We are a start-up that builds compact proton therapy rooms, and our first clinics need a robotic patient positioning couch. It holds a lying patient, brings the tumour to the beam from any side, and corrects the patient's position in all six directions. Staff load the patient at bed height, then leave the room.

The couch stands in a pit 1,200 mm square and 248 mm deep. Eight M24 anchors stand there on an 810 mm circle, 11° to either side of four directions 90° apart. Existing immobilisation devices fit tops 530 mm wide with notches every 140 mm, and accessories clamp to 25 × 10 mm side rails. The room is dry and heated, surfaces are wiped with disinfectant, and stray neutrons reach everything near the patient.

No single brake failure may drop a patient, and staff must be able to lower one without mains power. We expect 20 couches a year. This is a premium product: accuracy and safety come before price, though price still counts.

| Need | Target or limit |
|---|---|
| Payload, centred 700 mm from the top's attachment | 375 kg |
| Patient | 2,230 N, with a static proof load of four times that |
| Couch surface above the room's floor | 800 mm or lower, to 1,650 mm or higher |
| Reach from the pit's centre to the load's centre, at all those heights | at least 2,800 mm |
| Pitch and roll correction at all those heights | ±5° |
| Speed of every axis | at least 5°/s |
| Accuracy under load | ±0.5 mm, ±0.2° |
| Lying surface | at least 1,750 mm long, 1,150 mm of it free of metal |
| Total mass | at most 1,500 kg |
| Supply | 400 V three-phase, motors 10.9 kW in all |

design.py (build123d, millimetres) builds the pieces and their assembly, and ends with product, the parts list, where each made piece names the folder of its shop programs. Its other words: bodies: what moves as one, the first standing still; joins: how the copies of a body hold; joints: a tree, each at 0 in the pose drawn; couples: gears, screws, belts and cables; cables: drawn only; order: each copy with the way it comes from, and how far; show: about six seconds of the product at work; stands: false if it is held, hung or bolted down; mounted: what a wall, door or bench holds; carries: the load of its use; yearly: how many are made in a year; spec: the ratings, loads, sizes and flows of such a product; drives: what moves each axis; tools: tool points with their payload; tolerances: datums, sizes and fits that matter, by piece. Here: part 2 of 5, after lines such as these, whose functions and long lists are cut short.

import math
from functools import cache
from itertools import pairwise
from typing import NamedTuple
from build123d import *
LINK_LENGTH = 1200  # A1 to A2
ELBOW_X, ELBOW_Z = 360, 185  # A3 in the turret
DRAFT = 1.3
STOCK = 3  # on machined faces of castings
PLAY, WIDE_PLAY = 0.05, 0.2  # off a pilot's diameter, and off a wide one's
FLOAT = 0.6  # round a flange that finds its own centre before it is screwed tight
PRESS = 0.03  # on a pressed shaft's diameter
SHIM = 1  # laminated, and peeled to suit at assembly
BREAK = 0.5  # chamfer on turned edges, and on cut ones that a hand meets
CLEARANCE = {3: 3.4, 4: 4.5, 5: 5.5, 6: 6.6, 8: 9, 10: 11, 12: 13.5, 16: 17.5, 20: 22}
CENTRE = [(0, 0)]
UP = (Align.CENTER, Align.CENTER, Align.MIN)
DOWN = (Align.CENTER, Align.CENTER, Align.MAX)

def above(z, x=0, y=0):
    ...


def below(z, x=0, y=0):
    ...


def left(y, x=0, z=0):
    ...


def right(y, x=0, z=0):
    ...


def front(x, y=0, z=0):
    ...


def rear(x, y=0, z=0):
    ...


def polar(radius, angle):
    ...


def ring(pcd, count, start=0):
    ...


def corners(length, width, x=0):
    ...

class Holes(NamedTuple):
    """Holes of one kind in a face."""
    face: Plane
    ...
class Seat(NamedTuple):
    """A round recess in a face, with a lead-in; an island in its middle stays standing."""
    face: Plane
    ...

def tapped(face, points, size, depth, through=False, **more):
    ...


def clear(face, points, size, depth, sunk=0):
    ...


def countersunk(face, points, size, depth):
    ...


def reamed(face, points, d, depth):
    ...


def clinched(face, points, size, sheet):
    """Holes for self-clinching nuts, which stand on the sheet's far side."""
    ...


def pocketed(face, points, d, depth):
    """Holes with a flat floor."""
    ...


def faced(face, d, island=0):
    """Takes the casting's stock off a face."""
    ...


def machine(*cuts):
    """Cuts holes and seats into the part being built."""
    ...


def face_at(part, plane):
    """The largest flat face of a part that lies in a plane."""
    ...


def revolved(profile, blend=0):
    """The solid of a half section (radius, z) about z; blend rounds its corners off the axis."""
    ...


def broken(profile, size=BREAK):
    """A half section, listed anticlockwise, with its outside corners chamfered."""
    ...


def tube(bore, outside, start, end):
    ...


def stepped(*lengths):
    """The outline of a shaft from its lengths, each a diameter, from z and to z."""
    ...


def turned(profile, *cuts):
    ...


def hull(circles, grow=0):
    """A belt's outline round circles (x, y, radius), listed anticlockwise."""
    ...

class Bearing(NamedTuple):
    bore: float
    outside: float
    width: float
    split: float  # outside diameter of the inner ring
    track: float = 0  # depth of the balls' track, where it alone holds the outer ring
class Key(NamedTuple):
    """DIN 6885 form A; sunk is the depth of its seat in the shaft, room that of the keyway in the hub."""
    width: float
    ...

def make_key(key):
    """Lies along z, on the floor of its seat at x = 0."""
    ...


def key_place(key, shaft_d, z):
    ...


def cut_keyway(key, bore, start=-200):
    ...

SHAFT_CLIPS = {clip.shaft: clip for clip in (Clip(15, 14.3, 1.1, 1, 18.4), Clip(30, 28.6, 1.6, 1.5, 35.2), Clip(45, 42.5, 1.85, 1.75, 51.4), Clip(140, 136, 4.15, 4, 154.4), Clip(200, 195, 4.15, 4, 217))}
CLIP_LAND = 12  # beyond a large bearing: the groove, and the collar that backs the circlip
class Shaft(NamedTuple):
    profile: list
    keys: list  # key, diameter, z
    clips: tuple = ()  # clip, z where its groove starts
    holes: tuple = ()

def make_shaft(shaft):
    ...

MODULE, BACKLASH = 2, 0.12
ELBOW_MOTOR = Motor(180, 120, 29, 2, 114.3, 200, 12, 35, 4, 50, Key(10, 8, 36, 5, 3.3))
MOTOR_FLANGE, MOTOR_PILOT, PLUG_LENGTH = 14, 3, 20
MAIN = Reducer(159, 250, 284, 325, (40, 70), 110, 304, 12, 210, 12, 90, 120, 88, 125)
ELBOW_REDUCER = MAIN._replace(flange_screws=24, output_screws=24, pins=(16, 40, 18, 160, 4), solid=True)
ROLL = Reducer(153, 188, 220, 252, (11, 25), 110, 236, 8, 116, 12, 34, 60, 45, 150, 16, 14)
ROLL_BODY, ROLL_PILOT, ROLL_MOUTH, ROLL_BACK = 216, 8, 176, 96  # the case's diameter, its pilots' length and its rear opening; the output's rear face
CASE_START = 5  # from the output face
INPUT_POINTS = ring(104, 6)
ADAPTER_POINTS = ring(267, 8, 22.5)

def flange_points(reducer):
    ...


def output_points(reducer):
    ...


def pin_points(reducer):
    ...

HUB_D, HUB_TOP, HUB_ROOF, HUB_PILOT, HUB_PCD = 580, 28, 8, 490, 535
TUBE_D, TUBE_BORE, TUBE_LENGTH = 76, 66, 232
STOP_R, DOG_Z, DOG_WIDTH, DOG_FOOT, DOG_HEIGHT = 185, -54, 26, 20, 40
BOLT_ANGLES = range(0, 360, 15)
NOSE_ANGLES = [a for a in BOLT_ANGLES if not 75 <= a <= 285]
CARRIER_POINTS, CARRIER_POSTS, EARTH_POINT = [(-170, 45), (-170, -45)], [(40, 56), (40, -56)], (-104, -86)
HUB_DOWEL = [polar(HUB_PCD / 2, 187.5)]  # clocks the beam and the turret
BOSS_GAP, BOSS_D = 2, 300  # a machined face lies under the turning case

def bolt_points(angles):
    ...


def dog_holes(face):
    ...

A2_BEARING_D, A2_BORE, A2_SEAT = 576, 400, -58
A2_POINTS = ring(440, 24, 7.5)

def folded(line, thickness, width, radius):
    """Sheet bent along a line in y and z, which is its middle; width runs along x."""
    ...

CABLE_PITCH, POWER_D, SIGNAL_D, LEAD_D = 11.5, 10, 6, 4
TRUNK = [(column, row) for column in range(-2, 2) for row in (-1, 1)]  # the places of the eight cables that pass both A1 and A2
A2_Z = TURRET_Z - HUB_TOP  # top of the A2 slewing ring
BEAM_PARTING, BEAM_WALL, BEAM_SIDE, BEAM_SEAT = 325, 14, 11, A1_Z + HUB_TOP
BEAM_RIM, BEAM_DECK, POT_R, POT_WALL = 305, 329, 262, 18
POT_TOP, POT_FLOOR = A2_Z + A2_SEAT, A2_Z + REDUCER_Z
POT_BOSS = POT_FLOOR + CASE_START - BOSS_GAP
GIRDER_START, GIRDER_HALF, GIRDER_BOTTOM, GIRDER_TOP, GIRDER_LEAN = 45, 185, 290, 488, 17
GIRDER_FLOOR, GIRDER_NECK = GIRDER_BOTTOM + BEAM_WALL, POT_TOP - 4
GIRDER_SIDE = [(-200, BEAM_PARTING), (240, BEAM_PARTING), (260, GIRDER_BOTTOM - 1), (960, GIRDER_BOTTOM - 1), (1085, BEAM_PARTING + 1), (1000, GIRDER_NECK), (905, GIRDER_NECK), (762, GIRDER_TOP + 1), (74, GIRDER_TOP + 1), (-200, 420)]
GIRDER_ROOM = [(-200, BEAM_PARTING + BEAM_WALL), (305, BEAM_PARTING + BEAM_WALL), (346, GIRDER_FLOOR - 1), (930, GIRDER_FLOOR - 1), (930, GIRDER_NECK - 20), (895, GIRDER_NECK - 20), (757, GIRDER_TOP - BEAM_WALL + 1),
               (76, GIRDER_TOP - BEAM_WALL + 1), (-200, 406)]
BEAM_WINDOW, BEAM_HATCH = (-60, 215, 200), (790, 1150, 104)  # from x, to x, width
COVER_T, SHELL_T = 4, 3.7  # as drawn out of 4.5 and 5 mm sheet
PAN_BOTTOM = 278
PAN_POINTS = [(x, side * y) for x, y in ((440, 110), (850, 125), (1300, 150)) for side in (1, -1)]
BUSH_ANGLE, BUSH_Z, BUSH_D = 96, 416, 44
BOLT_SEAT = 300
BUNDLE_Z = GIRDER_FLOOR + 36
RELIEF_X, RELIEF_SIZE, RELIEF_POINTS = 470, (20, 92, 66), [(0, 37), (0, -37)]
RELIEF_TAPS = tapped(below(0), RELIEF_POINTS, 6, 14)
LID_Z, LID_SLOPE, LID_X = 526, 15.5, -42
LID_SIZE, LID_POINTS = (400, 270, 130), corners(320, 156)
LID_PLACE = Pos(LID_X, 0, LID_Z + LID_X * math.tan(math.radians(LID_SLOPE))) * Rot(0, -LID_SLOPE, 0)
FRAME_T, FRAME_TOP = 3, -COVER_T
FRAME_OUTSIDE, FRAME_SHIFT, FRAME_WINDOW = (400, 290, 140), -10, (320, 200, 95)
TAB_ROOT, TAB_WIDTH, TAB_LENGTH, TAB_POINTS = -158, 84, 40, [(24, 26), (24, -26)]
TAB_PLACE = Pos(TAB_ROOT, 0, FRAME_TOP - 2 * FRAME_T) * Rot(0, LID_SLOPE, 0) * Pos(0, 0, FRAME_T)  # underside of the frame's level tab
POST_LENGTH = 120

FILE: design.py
POST_PLACES = [LID_PLACE * TAB_PLACE * Pos(x, y, -POST_LENGTH) for x, y in TAB_POINTS]
# Rubber rests on the girder bear a foot that treads on the lid or on the roof
REST_D, REST_STUD, REST_PAD = 30, 12, GIRDER_TOP + 8
RESTS = {"Lid rest": (60, 114, 40), "Roof rest": (405, 80, 20)}  # x, y of a pair, and a height that is 1 more than the gap
REST_POINTS = [(x, side * y) for x, y, _ in RESTS.values() for side in (1, -1)]


def bush_face(side, radius):
    return Plane((LINK_LENGTH + polar(radius, BUSH_ANGLE)[0], side * polar(radius, BUSH_ANGLE)[1], BUSH_Z), z_dir=polar(1, side * BUSH_ANGLE))


BUSH_SEAT = POT_R - 2
BEAM_SKIPPED = (30, 45, 315, 330)  # these bolts lie under the girder's walls, and hold the hub alone
BEAM_BOLTS = clear(above(BOLT_SEAT + 200), bolt_points(a for a in BOLT_ANGLES if a not in BEAM_SKIPPED), 16, BOLT_SEAT + 200 - BEAM_SEAT, 200)
BEAM_SCREWS = clear(below(BEAM_PARTING, LINK_LENGTH), output_points(MAIN), 12, POT_FLOOR - BEAM_PARTING, 10)
RELIEF_SCREWS = clear(below(GIRDER_BOTTOM), [(RELIEF_X + x, y) for x, y in RELIEF_POINTS], 6, BEAM_WALL)
BEAM_DRAINS = [Holes(above(BEAM_DECK), [(-120, 170), (-120, -170), (0, 215), (0, -215)], 9, 30), Holes(above(POT_FLOOR, LINK_LENGTH), ring(312, 4), 9, POT_FLOOR - BEAM_PARTING)]
BEAM_UNDER = [faced(below(BEAM_SEAT - 5), 620, 470), Seat(below(BEAM_SEAT - 5), HUB_D, 5, 470), *(faced(below(PAN_BOTTOM + COVER_T, x, y), 40) for x, y in PAN_POINTS)]
# The slewing ring alone centres A2: the hub carries the reducer's case true to it, and the reducer's output floats on the beam until the axis has been turned and every other bolt is tight.
BEAM_OVER = [faced(above(POT_TOP + 4, LINK_LENGTH), 500, 335), Seat(above(POT_TOP + 4, LINK_LENGTH), 500, 4, A2_BORE - PLAY, 0), faced(above(POT_BOSS, LINK_LENGTH), BOSS_D, 60),
             Seat(above(POT_BOSS, LINK_LENGTH), MAIN.output_d + FLOAT, CASE_START - BOSS_GAP + SHIM), Seat(above(POT_FLOOR - SHIM, LINK_LENGTH), TUBE_D, POT_FLOOR - SHIM - BEAM_PARTING), *(faced(Plane(p), 34) for p in POST_PLACES)]
BEAM_HOLES = [tapped(above(POT_TOP, LINK_LENGTH), A2_POINTS, 12, 22), *dog_holes(above(A2_Z + DOG_Z, LINK_LENGTH)), tapped(below(PAN_BOTTOM + COVER_T), PAN_POINTS, 6, 15),
              *(tapped(Plane(p), CENTRE, 6, 13) for p in POST_PLACES), *(tapped(bush_face(side, BUSH_SEAT), CENTRE, 10, 24, cone=20) for side in (1, -1)), RELIEF_SCREWS,
              tapped(above(REST_PAD), REST_POINTS, 8, REST_STUD + 2), reamed(below(BEAM_SEAT), [(x, -y) for x, y in HUB_DOWEL], 8, 17)]


def slot(start, end, width):
    return Pos((start + end) / 2, 0) * RectangleRounded(end - start, width, 0.35 * min(width, end - start), mode=Mode.PRIVATE)


def girder(flange, side, view):
    """The box between the two ends of the beam; with walls, the room inside it."""
    with BuildPart() as box:
        with BuildSketch(Plane.XY.offset(BEAM_PARTING)) as plan:
            with Locations(((GIRDER_START + LINK_LENGTH) / 2, 0)):
                SlotCenterToCenter(LINK_LENGTH - GIRDER_START, 2 * (GIRDER_HALF - side))
        for z in (GIRDER_TOP - flange, GIRDER_BOTTOM + flange):
            extrude(plan.sketch, z - BEAM_PARTING, taper=GIRDER_LEAN)
        fillet([edge for end in (0, -1) for edge in box.faces().sort_by(Axis.Z)[end].edges()], 20 - flange)
        with BuildSketch(Plane.XZ) as elevation:
            Polygon(*view, align=None)
        extrude(elevation.sketch, 200, both=True, mode=Mode.INTERSECT)
    return box.part


@cache
def beam_outside():
    low, high = BEAM_SEAT - 5 - STOCK, POT_TOP + 4 + STOCK
    with BuildPart() as beam:
        add(revolved([(0, 308), (232, 308), (243, low), (BEAM_RIM - 1.5, low), (BEAM_RIM, BEAM_PARTING), (BEAM_RIM - 1, 364), (BEAM_RIM - 11, 364), (BEAM_RIM - 14, BEAM_DECK), (0, BEAM_DECK)], 3))
        add(girder(0, 0, GIRDER_SIDE))
        with Locations(above(REST_PAD)), Locations(*REST_POINTS):
            Cone(19, 17, 24, align=DOWN)
        with Locations((LINK_LENGTH, 0)):
            add(revolved([(0, BEAM_PARTING), (POT_R, BEAM_PARTING), (POT_R - 2.6, POT_TOP - 4), (248, POT_TOP - 2), (242, high), (0, high)]))
        with Locations(*[(x, y, PAN_BOTTOM + COVER_T - STOCK) for x, y in PAN_POINTS]):
            Cone(12, 17, BEAM_PARTING - PAN_BOTTOM, align=UP)
        with Locations(*[p * Pos(0, 0, STOCK) for p in POST_PLACES]):
            Cone(14, 12, 20, align=DOWN)
    return beam.part


@cache
def beam_cores():
    """The rooms in the girder and in the pot, each with the prints that leave its openings."""
    with BuildPart() as room:
        add(girder(BEAM_WALL, BEAM_SIDE, GIRDER_ROOM))
        with BuildSketch(Plane.XY.offset(270)):
            add(slot(*BEAM_WINDOW))
        extrude(amount=260)
        with BuildSketch(Plane.XY.offset(265)):
            add(slot(*BEAM_HATCH))
        extrude(amount=BEAM_PARTING - 265)
    with BuildPart() as pot:
        with Locations((LINK_LENGTH, 0)):
            add(revolved([(0, 285), (33, 285), (33, POT_BOSS + STOCK), (138, POT_BOSS + STOCK), (146, 343), (POT_R - POT_WALL, 343), (POT_R - POT_WALL, POT_TOP - 30), (172, POT_TOP - 30), (172, 490), (0, 490)], 4))
    return room.part, pot.part


def make_beam():
    with BuildPart() as beam:
        add(beam_outside())
        add(beam_cores(), mode=Mode.SUBTRACT)
        machine(*BEAM_DRAINS, *BEAM_UNDER, *BEAM_OVER, BEAM_BOLTS, BEAM_SCREWS, *BEAM_HOLES)
    return beam.part


A2_CABLES = [*((column, row, POWER_D) for column, row in TRUNK), (2, -1, SIGNAL_D), (2, 0, LEAD_D)]
LOOM_R, CLAMPED_R = 15, 18.5


def flat_way(column, row):
    """A cable's place in a bundle that is five wide and two deep."""
    return column * CABLE_PITCH, row * CABLE_PITCH / 2


def round_way(column, row, radius=LOOM_R):
    """Its place where the bundle twists: nine lie on one circle, so that none is drawn tighter than the others, and the thin lead inside it."""
    return polar(radius if row else radius - SIGNAL_D - 1, 40 * row * (2 - column))


def clamped_way(column, row):
    return round_way(column, row, CLAMPED_R)


def cable_block(size, face, ways, holes):
    """A strain relief with a way (point on the face, diameter) for each cable."""
    with BuildPart() as block:
        Box(*size, align=UP)
        fillet(block.edges().filter_by(Axis.X).group_by(Axis.Z)[-1], 2)
        with BuildSketch(face):
            for point, d in ways:
                with Locations(point):
                    Circle(d / 2)
        extrude(amount=max(size), both=True, mode=Mode.SUBTRACT)
        machine(holes)
    return block.part


def make_cable_clamp():
    """Parts the twist of A1 from that of A2. Its screws have hexagon heads, for a flat spanner"""
    return cable_block(RELIEF_SIZE, front(0, 0, BUNDLE_Z - GIRDER_FLOOR), [(clamped_way(column, row), d) for column, row, d in A2_CABLES], RELIEF_TAPS)


def make_rest(height):
    with BuildPart() as rest:
        Cylinder(REST_D / 2, height, align=UP)
        fillet(rest.edges().sort_by(Axis.Z)[-1], REST_D / 2 - 1)
        Cylinder(4, REST_STUD, align=DOWN)
    return rest.part


SKIRT_Z, SKIRT_DRAFT, SHELL_BLEND, SHELL_EYE, TURRET_HOLE = 355, 1.2, 20, 50, 586
# Round A1: bearing, radius of the rim, height of the crease, radius of the ridge, hollow of the flank
NOSE_ROWS = [(90, 329, 380, 172, 20), (105, 329, 380, 177, 19), (120, 329, 380, 196, 16), (135, 329, 380, 229, 12), (150, 329, 380, 258, 8), (165, 329, 380, 274, 6), (180, 329, 380, 278, 5)]
# Along the link: x, half width, height of the crease, half width and height of the ridge, hollow of the flank
SPAN_ROWS = [(0, 329, 380, 172, LID_Z, 20), (60, 329, 380, 168, 542.6, 21), (120, 327, 380, 158, 559.3, 22), (180, 324, 380, 144, 570, 22), (240, 319, 380, 132, 560, 21), (320, 310, 381, 126, 539, 17),
             (420, 299, 386, 129, 516, 12), (540, 288, 399, 142, 502, 6), (660, 282, 421, 165, 499, 3), (780, 284, 450, 198, 503, 1), (900, 294, 476, 238, 511, 1), (1020, 306, 493, 274, 515, 0),
             (1120, 313, 499, 291, 516, 0), (LINK_LENGTH, 314, 500, 294, 516, 0)]


def eased(rows, step):
    """Rows at even steps, on curves that run through the given rows without overshoot and end level."""
    chords = [[(q - p) / (b[0] - a[0]) for p, q in zip(a, b)] for a, b in pairwise(rows)]
    slopes = [chords[0], *([2 * p * q / (p + q) if p * q > 0 else 0 for p, q in zip(a, b)] for a, b in pairwise(chords)), [1] + [0] * (len(rows[0]) - 1)]
    for x in range(rows[0][0], rows[-1][0] + 1, step):
        k = max(k for k, row in enumerate(rows[:-1]) if row[0] <= x)
        span = rows[k + 1][0] - rows[k][0]
        t = (x - rows[k][0]) / span
        yield [a + (b - a) * t * t * (3 - 2 * t) + span * t * (1 - t) * (p * (1 - t) - q * t) for a, b, p, q in zip(rows[k], rows[k + 1], slopes[k], slopes[k + 1])]


def shell_line(rim, crease_z, ridge, ridge_z, hollow, centre_z, wall, hem):
    """The corners of a half section of the shell, wall inside its skin: skirt, crease, hollow flank, ridge, roof."""
    toward = lambda a, b: a + (b - a).normalized() * blend
    foot, crease, edge = Vector(rim + (crease_z - hem) * math.tan(math.radians(SKIRT_DRAFT)), hem), Vector(rim, crease_z), Vector(ridge, ridge_z)
    middle = (crease + edge) / 2 + (edge - crease).normalized().rotate(Axis.Z, 90) * 2 * hollow
    eye = Vector(SHELL_EYE, centre_z + (ridge_z - centre_z) * SHELL_EYE / ridge)
    blend = min(SHELL_BLEND, 0.8 * (middle - crease).length)
    inward = [(b - a).normalized().rotate(Axis.Z, 90) * wall for a, b in pairwise([foot, crease, middle, edge, eye])]
    mitre = [(a + b) / (1 + a.dot(b) / wall**2) if wall else a for a, b in pairwise(inward)]
    return [foot - Vector(wall, 0), toward(crease, foot) + inward[0], crease + mitre[0], toward(crease, middle) + inward[1], middle + mitre[1], toward(edge, middle) + inward[2], edge + mitre[2], toward(edge, eye) + inward[3], eye + inward[3]]


def shell_edges(line):
    return [Edge.make_line(*line[:2]), Edge.make_bezier(*line[1:4]), Edge.make_bezier(*line[3:6]), Edge.make_bezier(*line[5:8])]


def half_section(row, centre_z, wall, hem):
    line = shell_line(*row, centre_z, wall, hem)
    return Wire([*shell_edges(line), *(Edge.make_line(a, b) for a, b in pairwise([*line[7:], (line[8].X, hem), line[0]]))])


def whole_section(row, wall, hem):
    line = shell_line(*row, row[3], wall, hem)
    other = [Vector(-p.X, p.Y) for p in line]
    return Wire([*shell_edges(line), Edge.make_line(line[7], other[7]), *shell_edges(other), Edge.make_line(other[0], line[0])])


def shell_bodies(wall, hem):
    """The solid under the shell's skin, in three lengths: the nose round A1, the span, the end round A2."""
    rows = NOSE_ROWS + [(360 - row[0], *row[1:]) for row in NOSE_ROWS[-2::-1]]
    on_lid = lambda angle, r: LID_Z + polar(r, angle)[0] * math.tan(math.radians(LID_SLOPE))
    nose = [Plane.XZ.rotated((0, 0, angle)) * half_section((rim, crease, ridge, on_lid(angle, ridge), hollow), LID_Z, wall, hem) for angle, rim, crease, ridge, hollow in rows]
    span = [Plane.YZ.offset(row[0]) * whole_section(row[1:], wall, hem) for row in eased(SPAN_ROWS, 30)]
    end = Face(Plane.YZ.offset(LINK_LENGTH) * half_section(SPAN_ROWS[-1][1:], SPAN_ROWS[-1][4], wall, hem))
    return [Solid.make_loft(nose), Solid.make_loft(span), Solid.revolve(end, 180, Axis((LINK_LENGTH, 0, 0), (0, 0, -1)))]


def lid_outline():
    return RectangleRounded(*LID_SIZE, mode=Mode.PRIVATE)


def lid_opening():
    return Pos(LID_X + 0.5, 0) * RectangleRounded(*LID_OPENING, mode=Mode.PRIVATE)


LID_OPENING = (389, 272, 127)  # in plan
BUSH_TOP = 317  # the bush's face, from A2
SHELL_HOLES = [Holes(bush_face(side, BUSH_TOP + 5), CENTRE, BUSH_D + 0.5, 17) for side in (1, -1)]


def make_link_shell():
    with BuildPart() as shell:
        add(shell_bodies(0, SKIRT_Z))
        add(shell_bodies(SHELL_T, SKIRT_Z - 5), mode=Mode.SUBTRACT)
        with BuildSketch(Plane.XY.offset(SKIRT_Z + 60)):
            add(lid_opening())
        extrude(amount=170, mode=Mode.SUBTRACT)
        with Locations((LINK_LENGTH, 0, 490)):
            Cylinder(TURRET_HOLE / 2, 40, align=UP, mode=Mode.SUBTRACT)
        with Locations((0, 0, SKIRT_Z - 1), (LINK_LENGTH, 0, SKIRT_Z - 1)):
            Cylinder(SHELL_EYE + 20, 250, align=UP, mode=Mode.SUBTRACT)
        machine(*SHELL_HOLES)
    return shell.part


LID_HOLES = countersunk(above(FRAME_TOP + COVER_T), LID_POINTS, 4, COVER_T)
FRAME_NUTS = clinched(above(FRAME_TOP), LID_POINTS, 4, FRAME_T)
TAB_HOLES = clear(Plane(TAB_PLACE).offset(FRAME_T), TAB_POINTS, 6, FRAME_T)


def make_link_lid():
    with BuildPart() as lid:
        with BuildSketch(Plane.XY.offset(FRAME_TOP)):
            add(lid_outline())
        extrude(amount=COVER_T)
        chamfer(face_at(lid, above(FRAME_TOP + COVER_T)).edges(), BREAK)
        machine(LID_HOLES)
    return lid.part


def frame_outline(tab_end):
    with BuildSketch() as outline:
        with Locations((FRAME_SHIFT, 0)):
            RectangleRounded(*FRAME_OUTSIDE)
        with Locations((FRAME_SHIFT, 0)):
            RectangleRounded(*FRAME_WINDOW, mode=Mode.SUBTRACT)
        with Locations((TAB_ROOT - 4, 0)):
            Rectangle(60, TAB_WIDTH + 10, align=(Align.MIN, Align.CENTER), mode=Mode.SUBTRACT)
        with Locations((tab_end, 0)):
            Rectangle(tab_end - TAB_ROOT + 20, TAB_WIDTH, align=(Align.MAX, Align.CENTER))
    return outline.sketch


def make_lid_frame():
    """Bonded under the shell's opening; its tab stands on two posts"""
    with BuildPart() as frame:
        with BuildSketch(Plane.XY.offset(FRAME_TOP)):
            add(frame_outline(TAB_ROOT))
        extrude(amount=-FRAME_T)
        with BuildSketch(front(TAB_ROOT, 0, FRAME_TOP - FRAME_T / 2)):
            Rectangle(TAB_WIDTH, FRAME_T)
        revolve(axis=Axis((TAB_ROOT, 0, FRAME_TOP - 2 * FRAME_T), (0, 1, 0)), revolution_arc=LID_SLOPE)
        with Locations(TAB_PLACE):
            Box(TAB_LENGTH, TAB_WIDTH, FRAME_T, align=(Align.MIN, Align.CENTER, Align.MIN))
        machine(FRAME_NUTS, TAB_HOLES)
    return frame.part


BUSH_LENGTH, BUSH_RECESS = BUSH_TOP - BUSH_SEAT, 12
SIDE_BUSH = [(5.5, -4), (6, -4), (12, 2), (12, 36), (BUSH_D / 2, 42), (BUSH_D / 2, BUSH_LENGTH - 1), (BUSH_D / 2 - 1, BUSH_LENGTH), (18, BUSH_LENGTH), (9.5, BUSH_LENGTH - 3), (9.5, BUSH_LENGTH - BUSH_RECESS), (5.5, BUSH_LENGTH - BUSH_RECESS)]


def make_side_bush():
    return turned(SIDE_BUSH)


PAN_TOP, PAN_DRAFT, PAN_BLEND = 351, 16, 50  # it drops 28 to slide out, over the room's floor
PAN_CIRCLES = [(LINK_LENGTH, 0, 303), (330, 0, 224)]
PAN_TRIM = BEAM_RIM + 5
PAN_HOLES = clear(below(PAN_BOTTOM), PAN_POINTS, 6, COVER_T)


def pan_body(wall, top):
    """The solid in the pan's skin, up to the height top."""
    grow = (top - PAN_TOP) * math.tan(math.radians(PAN_DRAFT)) - wall / math.cos(math.radians(PAN_DRAFT))
    with BuildPart() as body:
        with BuildSketch(Plane.XY.offset(top)):
            add(hull(PAN_CIRCLES, grow))
        extrude(amount=PAN_BOTTOM + wall - top, taper=PAN_DRAFT)
        fillet(body.faces().sort_by(Axis.Z)[0].edges(), PAN_BLEND - wall)
    return body.part


def make_belly_pan():
    with BuildPart() as pan:
        add(pan_body(0, PAN_TOP))
        add(pan_body(COVER_T, PAN_TOP + 5), mode=Mode.SUBTRACT)
        Cylinder(PAN_TRIM, 2 * PAN_TOP + 10, mode=Mode.SUBTRACT)
        machine(PAN_HOLES)
    return pan.part


# ---------------------------------------------------------------- turret: z = 0 on the hub, x toward the elbow
FOOT_R, FOOT_LOW, BACK_R, TURRET_HALF, TURRET_WALL = 300, -4, 190, 253, 13
ROOF_R, BARREL_R, BARREL_HALF, CHEEK_ROOM, CHEEK_LIFT = 1650, 178, 200, 189, 52
ROOF_CENTRE = (ELBOW_X, ELBOW_Z + BARREL_R - ROOF_R)
HORN_BACK = 92  # the side wall's lower horn ends blunt, this far behind A3
FLARE = [(FOOT_R, 18), (258, 60), (216, 116), (BACK_R - 4, 200)]  # a spline from the foot's rim into the wall
POCKET_D, POCKET_FLOOR = 34, 22
ROOF_LID_T, ROOF_LID_R = 4, ROOF_R - 5  # the lid's underside, about the roof's centre
ROOF_LID_X, ROOF_LID = 40, [(-44, 0, 166), (162, -150, 45), (162, 150, 45)]
ROOF_LID_POINTS = [(-104, 104), (-104, -104), (222, 120), (222, -120)]
CABLE_HOLE, CABLE_HOLE_ANGLE, CABLE_HOLE_Y = 50, -3, -110  # in the barrel's front, inside the forearm
ELBOW_GROMMET = (44, CABLE_HOLE + 0.3, 18, 58, 3)
OUTPUT_Y = BARREL_HALF + 4  # the A3 reducer's output face
ELBOW_BEARING = Bearing(200, 250, 24, 222, 5)
ELBOW_WALL, ELBOW_SHOULDER = 36, BARREL_HALF - 5  # the wall round that bearing, and the trunnion's shoulder, which lets it float 5 out and 7 in


def roof_face(x, y, radius):
    """The face that touches the roof's arc of that radius over (x, y)."""
    normal = Vector(x - ROOF_CENTRE[0], 0, math.sqrt(ROOF_LID_R**2 - (x - ROOF_CENTRE[0]) ** 2)).normalized()
    return Plane(Vector(ROOF_CENTRE[0], y, ROOF_CENTRE[1]) + normal * radius, (0, 1, 0), normal)


ROOF_LID_FACE = Plane(roof_face(ROOF_LID_X, 0, ROOF_LID_R).location * Rot(0, 0, -90))


def under_roof(radius):
    with BuildPart() as drum:
        with Locations(right(0, *ROOF_CENTRE)):
            Cylinder(radius, 600, rotation=(0, 0, -90))
    return drum.part


def at_elbow(face, y):
    return face(y, ELBOW_X, ELBOW_Z)


CABLE_HOLE_FACE = Plane(Pos(ELBOW_X, CABLE_HOLE_Y, ELBOW_Z) * Rot(0, -CABLE_HOLE_ANGLE, 0) * front(BARREL_R).location)
TURRET_BOLTS = Holes(above(POCKET_FLOOR + 110), bolt_points(a for a in BOLT_ANGLES if a not in NOSE_ANGLES), CLEARANCE[16], POCKET_FLOOR + 110, head=POCKET_D, head_depth=110)
TURRET_UNDER = [faced(below(FOOT_LOW), 620, 470), Seat(below(FOOT_LOW), HUB_D, -FOOT_LOW, 470)]
TURRET_LEFT = [Seat(at_elbow(left, BARREL_HALF), MAIN.flange_d + 7, BARREL_HALF - OUTPUT_Y + MAIN.flange[1]), Seat(at_elbow(left, OUTPUT_Y - MAIN.flange[1]), MAIN.spigot, 36)]
# The bearing's seat is bored right through, with the turret located by the finished seat of the reducer: the two are in line to 0.03.
TURRET_RIGHT = [Seat(at_elbow(right, -BARREL_HALF), ELBOW_BEARING.outside, ELBOW_WALL)]
# Tooling holes, by which the casting is screwed down for machining
TURRET_TOOLING = [Holes(above(362), [(-20, 152), (-20, -152), (150, 168), (150, -168)], 9, 75), *(Holes(at_elbow(right, -BARREL_HALF), ring(*circle), 5.5, 36) for circle in ((260, 12), (268, 6, 15)))]
TURRET_HOLES = [tapped(at_elbow(left, OUTPUT_Y - MAIN.flange[1]), flange_points(ELBOW_REDUCER), 12, 25), *(tapped(roof_face(x, y, ROOF_LID_R), CENTRE, 4, 20, True) for x, y in ROOF_LID_POINTS),
                Holes(CABLE_HOLE_FACE, CENTRE, CABLE_HOLE, TURRET_WALL + 5), reamed(below(0), [(x, -y) for x, y in HUB_DOWEL], 8, 17)]


def turret_block(wall, floor):
    """The turret's upright walls, cut by its roof and barrel; with a wall, the room inside."""
    crown = (ELBOW_X, ELBOW_Z + BARREL_R - wall)
    with BuildPart() as block:
        with BuildSketch(Plane.XY.offset(-10)):
            add(hull([(0, 0, BACK_R), (225, 100 - TURRET_HALF, 100), (700, 100 - TURRET_HALF, 100), (700, TURRET_HALF - 100, 100), (225, TURRET_HALF - 100, 100)], -wall))
        extrude(amount=400)
        with BuildSketch(Plane.XZ):
            with BuildLine():
                tail = (-260, ROOF_CENTRE[1] + math.sqrt((ROOF_R - wall) ** 2 - (ELBOW_X + 260) ** 2))
                keel = (ELBOW_X, ELBOW_Z - BARREL_R + wall)
                RadiusArc(tail, crown, ROOF_R - wall)
                ThreePointArc(crown, (ELBOW_X + BARREL_R - wall, ELBOW_Z), keel)
                Polyline(keel, (-260, floor), tail)
            make_face()
        extrude(amount=270, both=True, taper=DRAFT, mode=Mode.INTERSECT)
        if not wall:
            fillet([e for e in block.edges() if e.center().Z > 230 and e.bounding_box().max.X < ELBOW_X + 1 and e.bounding_box().size.Z < 100 and e.bounding_box().size.X > 20 and abs(e.center().Y) > 60], 10)
    return block.part


def cheek_rooms(wall):
    """Where the forearm's cheeks swing, on both sides of the barrel."""
    with BuildPart() as rooms:
        for side in (1, -1):
            with BuildSketch(at_elbow(right, side * (BARREL_HALF - wall))):
                add(hull([(0, 0, CHEEK_ROOM), (*polar(200, CHEEK_LIFT), CHEEK_ROOM)], wall))
            extrude(amount=-side * 120, taper=-1.5)
            if not wall:
                with BuildSketch(at_elbow(right, side * BARREL_HALF)), Locations((0, -BARREL_R)):
                    Rectangle(2 * HORN_BACK, 50)
                extrude(amount=-side * 120, taper=-1.5)
    return rooms.solids()


@cache
def turret_outside():
    with BuildPart() as turret:
        add(turret_block(0, ELBOW_Z - BARREL_R))
        with BuildSketch(Plane.XZ):
            with BuildLine():
                Polyline(FLARE[-1], (0, FLARE[-1][1]), (0, FOOT_LOW - STOCK), (FOOT_R, FOOT_LOW - STOCK), FLARE[0])
                Spline(*FLARE)
            make_face()
        revolve(axis=Axis.Z)
        add(cheek_rooms(0), mode=Mode.SUBTRACT)
    return turret.part


@cache
def turret_prints():
    """Where the core comes out: through the foot, the lid's seat and both sides of the barrel."""
    with BuildPart() as lid:
        with BuildSketch(ROOF_LID_FACE.offset(-20)):
            add(hull(ROOF_LID, 1.5))
        extrude(amount=55)
        add(under_roof(ROOF_LID_R), mode=Mode.SUBTRACT)
    bores = [(0, -245), (116, -245), (116, -150), (139, -150), (139, OUTPUT_Y - MAIN.flange[1] + STOCK), (163, OUTPUT_Y - MAIN.flange[1] + STOCK), (163, 245), (0, 245)]
    return lid.part, Pos(0, 0, -50) * revolved(tube(0, 2 * FOOT_R + 10, 0, 50 + FOOT_LOW - STOCK)), at_elbow(left, 0) * revolved(bores)


@cache
def turret_core():
    with BuildPart() as core:
        add(turret_block(TURRET_WALL, 60))
        for face, y in ((left, 100), (right, ELBOW_WALL - BARREL_HALF)):
            with Locations(at_elbow(face, y)):
                Cone(183, CHEEK_ROOM + 8, BARREL_HALF - abs(y), align=UP, mode=Mode.SUBTRACT)
        add(cheek_rooms(TURRET_WALL), mode=Mode.SUBTRACT)
        add(revolved([(0, -20), (242, -20), (242, 30), (228, 70), (200, 112), (172, 190), (0, 190)]))
        with BuildSketch(ROOF_LID_FACE.offset(-50)):
            add(hull(ROOF_LID, -32))
        extrude(amount=60)
        add(turret_prints())
    return core.part


def make_turret():
    with BuildPart() as turret:
        add(turret_outside())
        add(turret_core(), mode=Mode.SUBTRACT)
        machine(*TURRET_TOOLING, *TURRET_UNDER, TURRET_BOLTS, *TURRET_LEFT, *TURRET_RIGHT, *TURRET_HOLES)
        chamfer(face_at(turret, below(FOOT_LOW)).outer_wire().edges(), BREAK)
    return turret.part


# The hood over the hose: x, half width, height of its crest
HOOD_ROWS = [(-90, 44, 357), (-55, 56, 365), (0, 60, 371), (60, 46, 368), (105, 24, 357), (135, 8, 347)]
HOOD_DEPTH, HOOD_WALL = 75, 3
HOOD_POINTS = [(-55, 38), (-55, -38), (78, 0)]
HOSE_D, HOSE_EXIT, HOSE_DIP = 30, (-90, 0, 328), 14
HOSE_SLOT = (-87, 22, 40)
GLAND_THREAD, GLAND_PITCH, GLAND_LENGTH = 36, 1.5, 14
HOOD_BOSS, HOOD_GLAND, HOOD_NUT = (46, 15), (46, 14), (44, 6)  # diameter, length
HOOD_NIPPLE = HOOD_BOSS[1] + HOOD_NUT[1] + 1
HOOD_MOUTH = Plane(HOSE_EXIT, z_dir=(-polar(1, HOSE_DIP)[0], 0, -polar(1, HOSE_DIP)[1])).offset(6)
ROOF_LID_HOLES = [countersunk(roof_face(x, y, ROOF_LID_R + ROOF_LID_T), CENTRE, 4, ROOF_LID_T) for x, y in ROOF_LID_POINTS]
HOOD_HOLES = [Holes(roof_face(x, y, ROOF_LID_R + ROOF_LID_T + 1), CENTRE, 4.5, ROOF_LID_T + 2) for x, y in HOOD_POINTS]


def roof_lid_outline():
    with BuildSketch() as outline:
        add(hull(ROOF_LID))
        add(slot(*HOSE_SLOT), mode=Mode.SUBTRACT)
    return outline.sketch


def lid_skin(lid):
    """The outer one of the rolled lid's two large faces."""
    return lid.faces().sort_by(SortBy.AREA)[-2:].sort_by(Axis.Z)[-1]


def make_turret_lid():
    with BuildPart() as lid:
        add(under_roof(ROOF_LID_R + ROOF_LID_T))
        add(under_roof(ROOF_LID_R), mode=Mode.SUBTRACT)
        with BuildSketch(ROOF_LID_FACE):
            add(roof_lid_outline())
        extrude(amount=20, both=True, mode=Mode.INTERSECT)
        chamfer(lid_skin(lid).outer_wire().edges(), BREAK)
        machine(*ROOF_LID_HOLES, *HOOD_HOLES)
    return lid.part


def hood_body(wall):
    with BuildPart() as body:
        for k, (x, half, crest) in enumerate(HOOD_ROWS[:-1] if wall else HOOD_ROWS):
            with BuildSketch(front(x + (wall if k == 0 else 0), 0, crest - HOOD_DEPTH)):
                Ellipse(HOOD_DEPTH - wall, half - wall, rotation=90)
        loft()
    return body.part


def make_hood():
    with BuildPart() as room:
        add(hood_body(HOOD_WALL))
        with Locations(*[roof_face(x, y, ROOF_LID_R) for x, y in HOOD_POINTS]):
            Cylinder(6, 70, align=UP, mode=Mode.SUBTRACT)
    with BuildPart() as hood:
        add(hood_body(0))
        add(room.part, mode=Mode.SUBTRACT)
        with Locations(HOOD_MOUTH):
            Cylinder(HOOD_BOSS[0] / 2, HOOD_BOSS[1], align=DOWN)
        add(under_roof(ROOF_LID_R + ROOF_LID_T), mode=Mode.SUBTRACT)
        machine(Holes(HOOD_MOUTH, CENTRE, GLAND_THREAD + 0.6, HOOD_BOSS[1]))
        with Locations(*[roof_face(x, y, ROOF_LID_R) for x, y in HOOD_POINTS]):
            Cylinder(1.7, 15, align=UP, mode=Mode.SUBTRACT)
    return hood.part


def make_hood_gland():
    """Locks in the hose's ribs, and grips the cable inside it."""
    bore, (d, length) = HOSE_D / 2 + 0.5, HOOD_GLAND
    return turned(broken([(bore, -HOOD_NIPPLE), (GLAND_THREAD / 2, -HOOD_NIPPLE), (GLAND_THREAD / 2, 0), (d / 2, 0), (d / 2, length), (bore, length)], 1))


# The carrier of the brake board, the resolver module and the loom's clamp stands on the hub, under the lid
CARRIER_T, CARRIER_WIDTH, CARRIER_POST = 2, 130, 200
CARRIER_HEIGHT = CARRIER_POST + CARRIER_T
CARRIER_FOOT, CARRIER_BACK, CARRIER_LIP = -185, -150, 50
CARRIER_SLOT = (-28, 84, 6)  # the loom is laid in from the front: from x, width, corner radius
BOARD_T, BRAKE_BOARD, BRAKE_BOARD_X = 1.6, (84, 124), -98
BRAKE_BOARD_POINTS = corners(BRAKE_BOARD[0] - 10, BRAKE_BOARD[1] - 10)

BRAKE_SOCKETS = {"cabinet brakes": (-22, 25), "module brakes": (22, 25), "cabinet logic": (-22, -29), "module logic": (3, -42), "hose": (22, -24)}
STANDOFF = (4.2, 10)
LOOM_CLAMP, LOOM_POINTS = (60, 122, 22), [(0, 53), (0, -53)]
THIN_WAYS = [((x, -34), d) for x, d in ((-20, LEAD_D), (-11, LEAD_D), (-1, SIGNAL_D), (10, SIGNAL_D), (21, SIGNAL_D))]  # of the leads and signal cables that cross A3
LOOM_HOLES = clear(above(LOOM_CLAMP[2]), LOOM_POINTS, 6, LOOM_CLAMP[2])
MODULE_FACE, MODULE_POINTS = front(CARRIER_BACK + CARRIER_T, 0, 110), corners(110, 80)
CARRIER_HOLES, SHELF_HOLES = clear(above(CARRIER_T), CARRIER_POINTS, 6, CARRIER_T), clear(above(CARRIER_HEIGHT), CARRIER_POSTS, 6, CARRIER_T)
CARRIER_NUTS, SHELF_NUTS = clinched(MODULE_FACE, MODULE_POINTS, 4, CARRIER_T), clinched(above(CARRIER_HEIGHT), LOOM_POINTS, 6, CARRIER_T)
CARRIER_STUDS = Holes(above(CARRIER_HEIGHT, BRAKE_BOARD_X), BRAKE_BOARD_POINTS, STANDOFF[0], CARRIER_T)
MODULE_HOLES = clear(above(3), MODULE_POINTS, 4, 3)


def carrier_slot():
    start, width, radius = CARRIER_SLOT
    return Pos(start, 0) * RectangleRounded(2 * CARRIER_LIP, width, radius, align=(Align.MIN, Align.CENTER), mode=Mode.PRIVATE)


def make_board_carrier():
    middle = CARRIER_T / 2
    line = [(CARRIER_FOOT, middle), (CARRIER_BACK + middle, middle), (CARRIER_BACK + middle, CARRIER_HEIGHT - middle), (CARRIER_LIP, CARRIER_HEIGHT - middle)]
    with BuildPart() as carrier:
        add(folded(line, CARRIER_T, CARRIER_WIDTH, CARRIER_T), rotation=(0, 0, -90))
        with BuildSketch(above(CARRIER_HEIGHT)):
            add(carrier_slot())
        extrude(amount=-CARRIER_T, mode=Mode.SUBTRACT)
        machine(CARRIER_HOLES, SHELF_HOLES, CARRIER_NUTS, SHELF_NUTS, CARRIER_STUDS)
    return carrier.part


def loom_point(column, row):
    across, ahead = clamped_way(column, row)
    return -ahead, across


def make_loom_clamp():
    """Ends the twist of the cables that come up through A2, and holds those that go on over A3."""
    return cable_block(LOOM_CLAMP, above(0), [*((loom_point(column, row), d) for column, row, d in A2_CABLES), *THIN_WAYS], LOOM_HOLES)


def bare_board(size, points):
    with BuildPart() as board:
        Box(*size, BOARD_T, align=UP)
        machine(Holes(above(BOARD_T), points, 3.2, BOARD_T))
    return board.part


def make_brake_board():
    return bare_board(BRAKE_BOARD, BRAKE_BOARD_POINTS)


def make_resolver_module():
    with BuildPart() as module:
        Box(122, 96, 3, align=UP)
        Box(98, 96, 26, align=UP)
        with Locations((0, 0, 26)), GridLocations(20, 30, 5, 3):
            Cylinder(6, 8, align=UP)
        machine(MODULE_HOLES)
    return module.part


# ---------------------------------------------------------------- A3 drive, with z = 0 on the reducer's output face
PLANET_RATIO, PLANET_D, PLANET_PILOT, PLANET_SHAFT, PLANET_KEY = 7, 115, 80, 25, Key(8, 7, 36, 4, 3.3)
PLANET_Z, PLANET_LENGTH = 160, 74
PLANET_POINTS = ring(100, 4, 45)
PLANET_TAPS = [tapped(below(0), PLANET_POINTS, 10, 18), tapped(above(PLANET_LENGTH), ring(ELBOW_MOTOR.pcd, 4, 45), 12, 20, True)]
ADAPTER = broken([(PLANET_PILOT / 2, 148), (112, 148), (112, MAIN.length - 3), (MAIN.output_d / 2, MAIN.length - 3), (MAIN.output_d / 2, MAIN.length), (140.5, MAIN.length), (140.5, 122), (125, 122), (125, PLANET_Z), (PLANET_PILOT / 2, PLANET_Z)])
ADAPTER_HOLES = [clear(above(122), ADAPTER_POINTS, 8, 12), clear(below(148), PLANET_POINTS, 10, 12)]
INPUT_HUB = broken([(PLANET_SHAFT / 2, 108), (25, 108), (25, MAIN.input_end - 4), ((MAIN.input_bore - PLAY) / 2, MAIN.input_end - 4), ((MAIN.input_bore - PLAY) / 2, MAIN.input_end), (60, MAIN.input_end), (60, 136), (PLANET_SHAFT / 2, 136)])
INPUT_HUB_HOLES = clear(above(136), INPUT_POINTS, 6, 11, 7)
CHEEK_WEB, CHEEK_HALF = 226, 255  # y of the cheeks' web and of their skin
TRUNNION_PILOT, TRUNNION_POINTS = 252, ring(274, 12, 15)
READ_GAP, READ_SEAT, READ_LENGTH = 4, 22, 34  # from a reducer's output face to its read head's tip; from the tip to the lock nut, and to the tail
READ_NUT, READ_FLATS, READ_SPOT = (10, 16, 5), (8, 5), 26  # thread, across flats, height; across the barrel's flats, and their length; the room for a socket spanner
ELBOW_READ_R, ELBOW_SCALE_RING = 147, (MAIN.spigot - PLAY - PRESS, 304, 8)
# The trunnion's z is its distance from the forearm's middle. A hand reaches the A3 motor's release lever through its bore.
TRUNNION_SEAT, TRUNNION_CLIP = ELBOW_SHOULDER - ELBOW_BEARING.width, SHAFT_CLIPS[ELBOW_BEARING.bore]  # the bearing's inner ring stands between the shoulder and a circlip
TRUNNION_END = TRUNNION_SEAT - CLIP_LAND
TRUNNION_HOLES = clear(above(238), TRUNNION_POINTS, 8, 12)
ELBOW_TRUNNION = Shaft(broken([(90, TRUNNION_END), *stepped((ELBOW_BEARING.bore + PRESS, TRUNNION_END, ELBOW_SHOULDER), (216, ELBOW_SHOULDER, 209), (TRUNNION_PILOT - PLAY, 209, CHEEK_WEB), (292, CHEEK_WEB, 238)),
                               (112, 238), (112, CHEEK_WEB), (90, CHEEK_WEB)]), [], [(TRUNNION_CLIP, TRUNNION_SEAT - TRUNNION_CLIP.width)], [TRUNNION_HOLES])
ELBOW_PLUG = broken([(0, OUTPUT_Y - 5), ((MAIN.hollow - PLAY) / 2, OUTPUT_Y - 5), ((MAIN.hollow - PLAY) / 2, OUTPUT_Y + 2), ((MAIN.hollow + 2 * PRESS) / 2, OUTPUT_Y + 3), ((MAIN.hollow + 2 * PRESS) / 2, CHEEK_WEB), (52, CHEEK_WEB), (52, CHEEK_WEB + 5), (0, CHEEK_WEB + 5)])
ELBOW_PLUG_THREAD = tapped(above(CHEEK_WEB + 5), CENTRE, 12, 20)  # for a puller


def read_hole(face, point, depth, spot=0):
    """For a read head, whose lock nut seats on the face; spot is the height of what is cleared away above it."""
    return Holes(face.offset(spot), [point], 9, depth + spot, 10, depth + spot, 1, READ_SPOT if spot else 0, spot)


def make_read_head():
    """An M10 x 1 barrel with its tip on z = 0. It is screwed to within 1 of the scale ring, turned until its flats lie along the track, and locked by its nut."""
    with BuildPart() as head:
        add(revolved(broken(tube(0, READ_NUT[0], 0, READ_LENGTH))))
        with Locations((0, 0, READ_LENGTH)), GridLocations(READ_FLATS[0] + 4, 0, 2, 1):
            Box(4, READ_NUT[0], READ_FLATS[1], align=DOWN, mode=Mode.SUBTRACT)
    return head.part


def make_elbow_adapter():
    return turned(ADAPTER, *ADAPTER_HOLES)


def make_input_hub():
    with BuildPart() as hub:
        add(turned(INPUT_HUB, INPUT_HUB_HOLES))
        cut_keyway(PLANET_KEY, PLANET_SHAFT)
    return hub.part


def make_elbow_trunnion():
    return make_shaft(ELBOW_TRUNNION)


def make_elbow_plug():
    """Centres the left cheek on the reducer's output."""
    return turned(ELBOW_PLUG, ELBOW_PLUG_THREAD)


def make_planet_case():
    with BuildPart() as case:
        Cylinder(PLANET_D / 2, PLANET_LENGTH, align=UP)
        Cylinder((PLANET_PILOT - PLAY) / 2, 4, align=DOWN)
        with BuildSketch(Plane.XY.offset(PLANET_LENGTH)):
            Rectangle(ELBOW_MOTOR.frame, ELBOW_MOTOR.frame)
            Circle(ELBOW_MOTOR.pcd / 2 + 12, mode=Mode.INTERSECT)
        extrude(amount=-20)
        add(revolved([(0, -4), (20.05, -4), (20.05, 4), (38, 4), (38, 18), (26.05, 18), (26.05, PLANET_LENGTH), (0, PLANET_LENGTH)]), mode=Mode.SUBTRACT)
        machine(Seat(above(PLANET_LENGTH), ELBOW_MOTOR.pilot, MOTOR_PILOT + 1), *PLANET_TAPS)
    return case.part


def make_planet_output():
    with BuildPart() as carrier:
        add(revolved(broken([(0, -50), (PLANET_SHAFT / 2, -50), (PLANET_SHAFT / 2, -8), (20, -8), (20, 4.3), (37.5, 4.3), (37.5, 17.7), (0, 17.7)])))
        add(key_place(PLANET_KEY, PLANET_SHAFT, -30) * make_key(PLANET_KEY))
    return carrier.part


def make_planet_sun():
    with BuildPart() as sun:
        add(revolved(broken(tube(ELBOW_MOTOR.shaft, 52, 18.3, PLANET_LENGTH - ELBOW_MOTOR.shoulder))))
        cut_keyway(ELBOW_MOTOR.key, ELBOW_MOTOR.shaft)
    return sun.part


# ---------------------------------------------------------------- forearm: origin on A3, x toward the wrist
# x, half width, half height, corner radius
FOREARM_ROWS = [(-195, 272, 197, 14), (-60, 271, 196, 14), (70, 266, 191, 18), (200, 253, 182, 28), (350, 228, 170, 42), (500, 203, 157, 56), (650, 178, 145, 72), (770, 157, 136, 88), (825, 145, 134, 108), (873, 130, 130, 122)]
FOREARM_ROOM = [(60, 207, 179, 14), (200, 206, 169, 20), (350, 198, 157, 32), (500, 178, 144, 44), (650, 153, 132, 60), (770, 136, 123, 76), (842, 112, 112, 100)]
CHEEK_R, CHEEK_RISE, FORK_HALF, FORK_EDGE, FOREARM_TIP = 186, 10, 207, 75, 870
CAP_D, CAP_T, MAGNET = 326, 3, (10, 10)
MAGNET_POINTS = [ring(314, 4, 45), ring(314, 8)]  # about 38 N each: the right cap also bears the hose's drag
PANEL_DEPTH, PANEL_SLOPE, PANEL_ROOT, PANEL_TIP = 10, 9.5, (150, 122), (775, 30)  # the sunk side panel; its ends as x, half height
CLAMP_X, CLAMP_POINTS, CLAMP_PAD = 812, [(0, 33), (0, -33)], 156
COLLAR_CIRCLE = (ROLL.flange_pcd, ROLL.flange_screws, 180 / ROLL.flange_screws)
COLLAR_POINTS, COLLAR_DOWEL = ring(*COLLAR_CIRCLE), [(COLLAR_CIRCLE[0] / 2, 0)]
LEDGE_X, LEDGE_Y = 279, 152
CASE_POINTS, CASE_DOWELS = [(side * 178, z) for side in (1, -1) for z in (-5, 45)], [(178, 20), (-178, 20)]
CHEEK_SCREWS = clear(left(CHEEK_WEB + STOCK), output_points(ELBOW_REDUCER), 12, CHEEK_WEB + STOCK - OUTPUT_Y, STOCK)._replace(head=25)
CHEEK_PINS = reamed(left(CHEEK_WEB + STOCK), pin_points(ELBOW_REDUCER), ELBOW_REDUCER.pins[0], CHEEK_WEB + STOCK - OUTPUT_Y)
CHEEK_READ_Y = OUTPUT_Y - READ_GAP + READ_SEAT
CHEEK_READ = read_hole(left(CHEEK_READ_Y), (ELBOW_READ_R, 0), CHEEK_READ_Y - FORK_HALF + 4, CHEEK_HALF - CHEEK_READ_Y)
CHEEK_LEAD_WAY = Holes(Plane((129, 245, -48), z_dir=(-1, 0.55, 0.25)), CENTRE, 12, 100)  # from under the cap into the forearm
# The service hatch in the underside reaches the wrist's motors and their plugs: circles along x in its seat, which rises with the underside
HATCH_SLOPE, HATCH_SUNK, HATCH_T, HATCH_RIM = 4.75, 5, 4, 22
HATCH, HATCH_FACE = [(-45, 0, 122), (90, 0, 112)], Plane(Pos(500, 0, HATCH_SUNK - FOREARM_ROWS[5][2]) * Rot(0, -HATCH_SLOPE, 0) * below(0).location)
HATCH_POINTS = [(x + polar(r - HATCH_RIM / 2, a)[0], polar(r - HATCH_RIM / 2, a)[1]) for (x, _, r), angles in zip(HATCH, ((90, 150, 210, 270), (-90, -30, 30, 90))) for a in angles]
# The clamp of the cables that cross A3 stands beside the hatch, on a pad that is cast inside the floor.
SADDLE_SIZE, SADDLE_POINTS, SADDLE_BUNDLE, SADDLE_PAD = (24, 64, 62), [(0, 24), (0, -24)], 40, 16
SADDLE_PLACE = HATCH_FACE.location * Pos(-130, -137, -SADDLE_PAD) * Rot(180, 0, 0)
SADDLE_TAPS = tapped(below(0), SADDLE_POINTS, 6, 16)
SADDLE_SCREWS = [countersunk(Plane(SADDLE_PLACE * below(-SADDLE_PAD - skin, x, y).location), CENTRE, 6, SADDLE_PAD + skin) for (x, y), skin in zip(SADDLE_POINTS, (2, 3))]
MAGNET_HOLES = [pocketed(face, points, MAGNET[0] + 0.1, MAGNET[1]) for face, points in zip((left(CHEEK_HALF - CAP_T), right(CAP_T - CHEEK_HALF)), MAGNET_POINTS)]
FOREARM_TOOLING = [Holes(left(CHEEK_WEB + STOCK), ring(124, 4), 6.6, 25), Holes(front(856), ring(172, 12, 15), 6.6, 14),
                   Holes(front(FOREARM_TIP + STOCK), [p for k, p in enumerate(ring(*COLLAR_CIRCLE[:2])) if k % 4], 6.6, 55)]
TIP_BORE = Seat(front(FOREARM_TIP - ROLL_PILOT - 1), ROLL_BODY + 2, 21, lead=0)  # takes away the web by which the casting was held
FOREARM_LEFT = [Seat(left(CHEEK_HALF), CAP_D + 2, CAP_T, 290, 0), Seat(left(CHEEK_WEB + STOCK), 108, STOCK, lead=0), Seat(left(CHEEK_WEB), MAIN.hollow, CHEEK_WEB - OUTPUT_Y), CHEEK_SCREWS, CHEEK_PINS, CHEEK_READ,
                MAGNET_HOLES[0]]
FOREARM_RIGHT = [Seat(right(-CHEEK_HALF), CAP_D + 2, CAP_T, 290, 0), Seat(right(CAP_T - CHEEK_HALF), 300, CHEEK_HALF - CAP_T - CHEEK_WEB, lead=0), Seat(right(-CHEEK_WEB), TRUNNION_PILOT, CHEEK_WEB - FORK_HALF),
                 tapped(right(-CHEEK_WEB), TRUNNION_POINTS, 8, CHEEK_WEB - FORK_HALF, True), MAGNET_HOLES[1], tapped(right(-CLAMP_PAD, CLAMP_X), CLAMP_POINTS, 6, 14), faced(right(OUTPUT_Y), 270, 130)]
FOREARM_FRONT = [faced(front(FOREARM_TIP), 276, 190), Seat(front(FOREARM_TIP), ROLL.spigot, ROLL_PILOT + 1, 190), tapped(front(FOREARM_TIP), COLLAR_POINTS, 8, 20), reamed(front(FOREARM_TIP), COLLAR_DOWEL, 8, 15)]
FOREARM_REAR = [tapped(rear(LEDGE_X), CASE_POINTS, 10, 24), reamed(rear(LEDGE_X), CASE_DOWELS, 8, 14)]
FOREARM_UNDER = [tapped(HATCH_FACE, HATCH_POINTS, 5, 13, True), *SADDLE_SCREWS]
LEDGE_SIZE = (206, -25, 65)  # out to y, from z, to z
# Screws blank the threads for the lifting eyes on top of the cheeks, and those for a hose clamp on the left side.
LIFTING_HOLES = [tapped(Plane(Rot(0, -CHEEK_RISE, 0) * above(CHEEK_R - 5, 52, side * 228).location), CENTRE, 8, 18, cone=18.1) for side in (1, -1)]
# Three more in a row on its back blank those for a cable holder.
BACK_FACE = Plane(Pos(447, 0, 161.5) * Rot(0, 5, 0))
BACK_HOLES = [tapped(Plane(BACK_FACE.location * Pos(x, 0)), CENTRE, 5, 15, True, cone=11.4) for x in (-23, 0, 23)]
BLANKING_LENGTHS = {5: 12, 6: 12, 8: 16}  # of those screws, by their thread
PLUG_HOLES = [tapped(Plane((CLAMP_X, 148, z), z_dir=(*polar(1, 77), 0)), CENTRE, 6, 14, cone=13.6) for _, z in CLAMP_POINTS]


def forearm_section(x, half, high, radius):
    """A rounded box whose top and bottom fall away from the parting line."""
    fall = half * math.tan(math.radians(DRAFT))
    with BuildSketch(Plane.YZ.offset(x)) as section:
        Polygon((0, high), (-half, high - fall), (-half, fall - high), (0, -high), (half, fall - high), (half, high - fall), align=None)
        fillet([v for v in section.vertices() if abs(v.X) > 1], radius)
    return section.sketch


def side_panel(side):
    """What the sunk panel takes out of a side of the forearm."""
    x, half = FOREARM_ROWS[3][:2]
    wall = Plane((x, side * half, 0), (polar(1, PANEL_SLOPE)[0], -side * polar(1, PANEL_SLOPE)[1], 0), (polar(1, PANEL_SLOPE)[1], side * polar(1, PANEL_SLOPE)[0], 0))
    with BuildPart() as panel:
        for height, inset in ((8, -10), (-PANEL_DEPTH, 13)):
            with BuildSketch(wall.offset(height)) as outline:
                root, tip = (PANEL_ROOT[0] - x + inset / 2, PANEL_ROOT[1] - inset), (PANEL_TIP[0] - x - inset, PANEL_TIP[1] - inset)
                with BuildLine():
                    Polyline(root, tip, (tip[0], -tip[1]), (root[0], -root[1]))
                    ThreePointArc((root[0], -root[1]), (CHEEK_R + 4 - x + inset, 0), root)
                make_face()
                fillet(outline.vertices(), 14 - inset / 2)
        loft(ruled=True)
    return panel.part


@cache
def forearm_outside():
    with BuildPart() as cheeks:
        with BuildSketch(Plane.XZ):
            add(hull([(0, 0, CHEEK_R), (900, 0, 340)]))
        extrude(amount=CHEEK_HALF, both=True, taper=DRAFT)
        fillet([e for e in cheeks.edges() if abs(e.center().Y) > CHEEK_HALF - 1], 8)
    with BuildPart() as arm:
        loft([forearm_section(*row) for row in FOREARM_ROWS])
        add(cheeks.part, mode=Mode.INTERSECT)
        add([side_panel(1), side_panel(-1)], mode=Mode.SUBTRACT)
        with BuildSketch(right(-CLAMP_PAD, CLAMP_X)):
            SlotOverall(92, 30, rotation=90)
        extrude(amount=-25, taper=-6)
        with Locations(left(CHEEK_WEB + STOCK), right(-CHEEK_WEB - STOCK)):
            Cone(146, 148, 40, align=UP, mode=Mode.SUBTRACT)
    return arm.part


@cache
def forearm_prints():
    """Where the core comes out: between the cheeks, through them, at the tip, and at the hatch's seat."""
    with BuildPart() as hatch:
        with BuildSketch(HATCH_FACE):
            add(hull(HATCH, 1.5))
        extrude(amount=35)
    with BuildPart() as fork:
        with BuildSketch(Plane.XZ):
            with Locations((FORK_EDGE, 0)):
                Rectangle(300, 460, align=(Align.MAX, Align.CENTER))
        extrude(amount=FORK_HALF, both=True, taper=DRAFT)
    return fork.part, left(0) * revolved([(0, -260), (122, -260), (122, 0), (42, 0), (42, 260), (0, 260)]), front(FOREARM_TIP + STOCK) * revolved(tube(0, 280, 0, 40)), hatch.part


@cache
def forearm_core():
    with BuildPart() as core:
        loft([forearm_section(*row) for row in FOREARM_ROOM])
        add(forearm_prints())
        add(front(0) * revolved([(0, 830), (75, 830), (75, 856), (98, 856), (98, 880), (0, 880)]))
        with Locations(left(OUTPUT_Y - STOCK)):
            add(revolved(tube(136, 256, 0, 10)), mode=Mode.SUBTRACT)
        with BuildSketch(HATCH_FACE):
            add(hull(HATCH, -HATCH_RIM))
        extrude(amount=20, both=True)
        with Locations(SADDLE_PLACE * Pos(0, 12, 0)):
            Box(SADDLE_SIZE[0] + 8, SADDLE_SIZE[1] + 32, SADDLE_PAD, align=DOWN, mode=Mode.SUBTRACT)
        with Locations(*[(LEDGE_X - STOCK, side * (LEDGE_Y + 40), (LEDGE_SIZE[1] + LEDGE_SIZE[2]) / 2) for side in (1, -1)]):
            Box(40, 80, LEDGE_SIZE[2] - LEDGE_SIZE[1], align=(Align.MIN, Align.CENTER, Align.CENTER), mode=Mode.SUBTRACT)
    return core.part


LEDGE_FACE = (LEDGE_Y - 12, 199, LEDGE_SIZE[1] - 12, LEDGE_SIZE[2] + 12)  # what is milled of each ledge: from y, to y, from z, to z


def make_forearm():
    with BuildPart() as arm:
        add(forearm_outside())
        add(forearm_core(), mode=Mode.SUBTRACT)
        with Locations(*[(LEDGE_X, side * (LEDGE_FACE[0] + LEDGE_FACE[1]) / 2, (LEDGE_FACE[2] + LEDGE_FACE[3]) / 2) for side in (1, -1)]):
            Box(2 * STOCK, LEDGE_FACE[1] - LEDGE_FACE[0], LEDGE_FACE[3] - LEDGE_FACE[2], align=(Align.MAX, Align.CENTER, Align.CENTER), mode=Mode.SUBTRACT)
        machine(*FOREARM_TOOLING, *FOREARM_LEFT, *FOREARM_RIGHT, *FOREARM_FRONT, TIP_BORE, *FOREARM_REAR, *FOREARM_UNDER, CHEEK_LEAD_WAY, *LIFTING_HOLES, *BACK_HOLES, *PLUG_HOLES)
    return arm.part


HATCH_HOLES = countersunk(above(HATCH_T), HATCH_POINTS, 5, HATCH_T)


def make_forearm_hatch():
    with BuildPart() as cover:
        extrude(hull(HATCH), HATCH_T)
        chamfer(face_at(cover, above(HATCH_T)).edges(), BREAK)
        machine(HATCH_HOLES)
    return cover.part


# The eight cables that cross A3 lie in a round bundle: three for power, three for signals, and two leads.
ELBOW_WAYS = [*((polar(6.2, a), POWER_D) for a in (90, 210, 330)), *((polar(10.4, a), SIGNAL_D) for a in (150, 270, 30)), *((polar(13.3, a), LEAD_D) for a in (60, 0))]


def make_elbow_cable_clamp():
    """Holds them, so that their bending ends here"""
    return cable_block(SADDLE_SIZE, front(0, 0, SADDLE_BUNDLE), ELBOW_WAYS, SADDLE_TAPS)


CAP_EDGE = [(CAP_D / 2, CAP_T - BREAK), (CAP_D / 2 - BREAK, CAP_T)]
CAP = [(0, 0), (CAP_D / 2, 0), *CAP_EDGE, (0, CAP_T)]
CAP_NUTS = clinched(above(CAP_T), CLAMP_POINTS, 6, CAP_T)
CLAMP_HOLES, CLAMP_HEIGHT = clear(above(8), CLAMP_POINTS, 6, 8), 36


def make_elbow_cap():
    return turned(CAP)


def make_hose_cap():
    """The right cap, which carries a hose clamp."""
    return turned(CAP, CAP_NUTS)


def make_hose_clamp():
    """The hose slides through it as the wrist turns."""
    with BuildPart() as clamp:
        with BuildSketch():
            SlotOverall(88, 28, rotation=90)
        extrude(amount=8)
        with BuildSketch(front(0, 0, CLAMP_HEIGHT)):
            Circle(26)
            Rectangle(44, CLAMP_HEIGHT - 4, align=(Align.CENTER, Align.MAX))
            Circle(HOSE_D / 2 + 1, mode=Mode.SUBTRACT)
        extrude(amount=13, both=True)
        machine(CLAMP_HOLES)
    return clamp.part


# ---------------------------------------------------------------- wrist drive in the forearm: its z is the forearm's x, its x the forearm's y
CASE_REAR, CASE_FLOOR, CASE_FRONT, CASE_COVER_T, EAR_T = 235, 311, 327, 12, 24
SHAFT_TEETH, SHAFT_PINION_TEETH = 72, 18
WRIST_MOTOR_POINTS = [polar(MODULE * (SHAFT_TEETH + SHAFT_PINION_TEETH) / 2, a) for a in (15, 165, 270)]  # A4, A5, A6
WHEEL_STATIONS, WHEEL_FACE, WHEEL_LENGTH = (291, 263, 237), 14, 18  # A4, A5, A6: their rear ends
SHAFT_SIZES = (45, 30, 15)
CASE_OUTLINE = [(-131, 82, 14), (-131, -36, 14), (-44, -130, 14), (44, -130, 14), (131, -36, 14), (131, 82, 14)]
CASE_POCKET, PINION_POCKET, EAR_SIZE = 156, 48, (392, 80, 12)
CASE_COVER_POINTS = [(side * x, y) for side in (1, -1) for x, y in ((132, 80), (40, 86), (128, -14), (30, -132))]
OUTER_BEARING, TAIL_BEARING = Bearing(45, 68, 12, 55), Bearing(12, 24, 6, 16)
# Each shaft is located at one place only, and may end END_FLOAT out of place at the other: the outer one by the 61909, the middle one by the 6209, and the inner one by the middle one's two ends.
END_FLOAT = 2
TAIL_SHOULDER = CASE_REAR - 1  # leaves the inner shaft a collar behind its circlip
TAIL_SEAT = CASE_REAR - TAIL_SHOULDER + TAIL_BEARING.width + END_FLOAT
COVER_DOWELS = [(88, 76), (-78, -66)]  # they hold the cover, and with it the A6 wheel's centre distance, to 0.02
CASE_PINS = reamed(below(CASE_REAR), [(x, -y) for x, y in COVER_DOWELS], 8, 11)
CASE_SCREWS = clear(below(LEDGE_X - EAR_T), [(x, -y) for x, y in CASE_POINTS], 10, EAR_T)
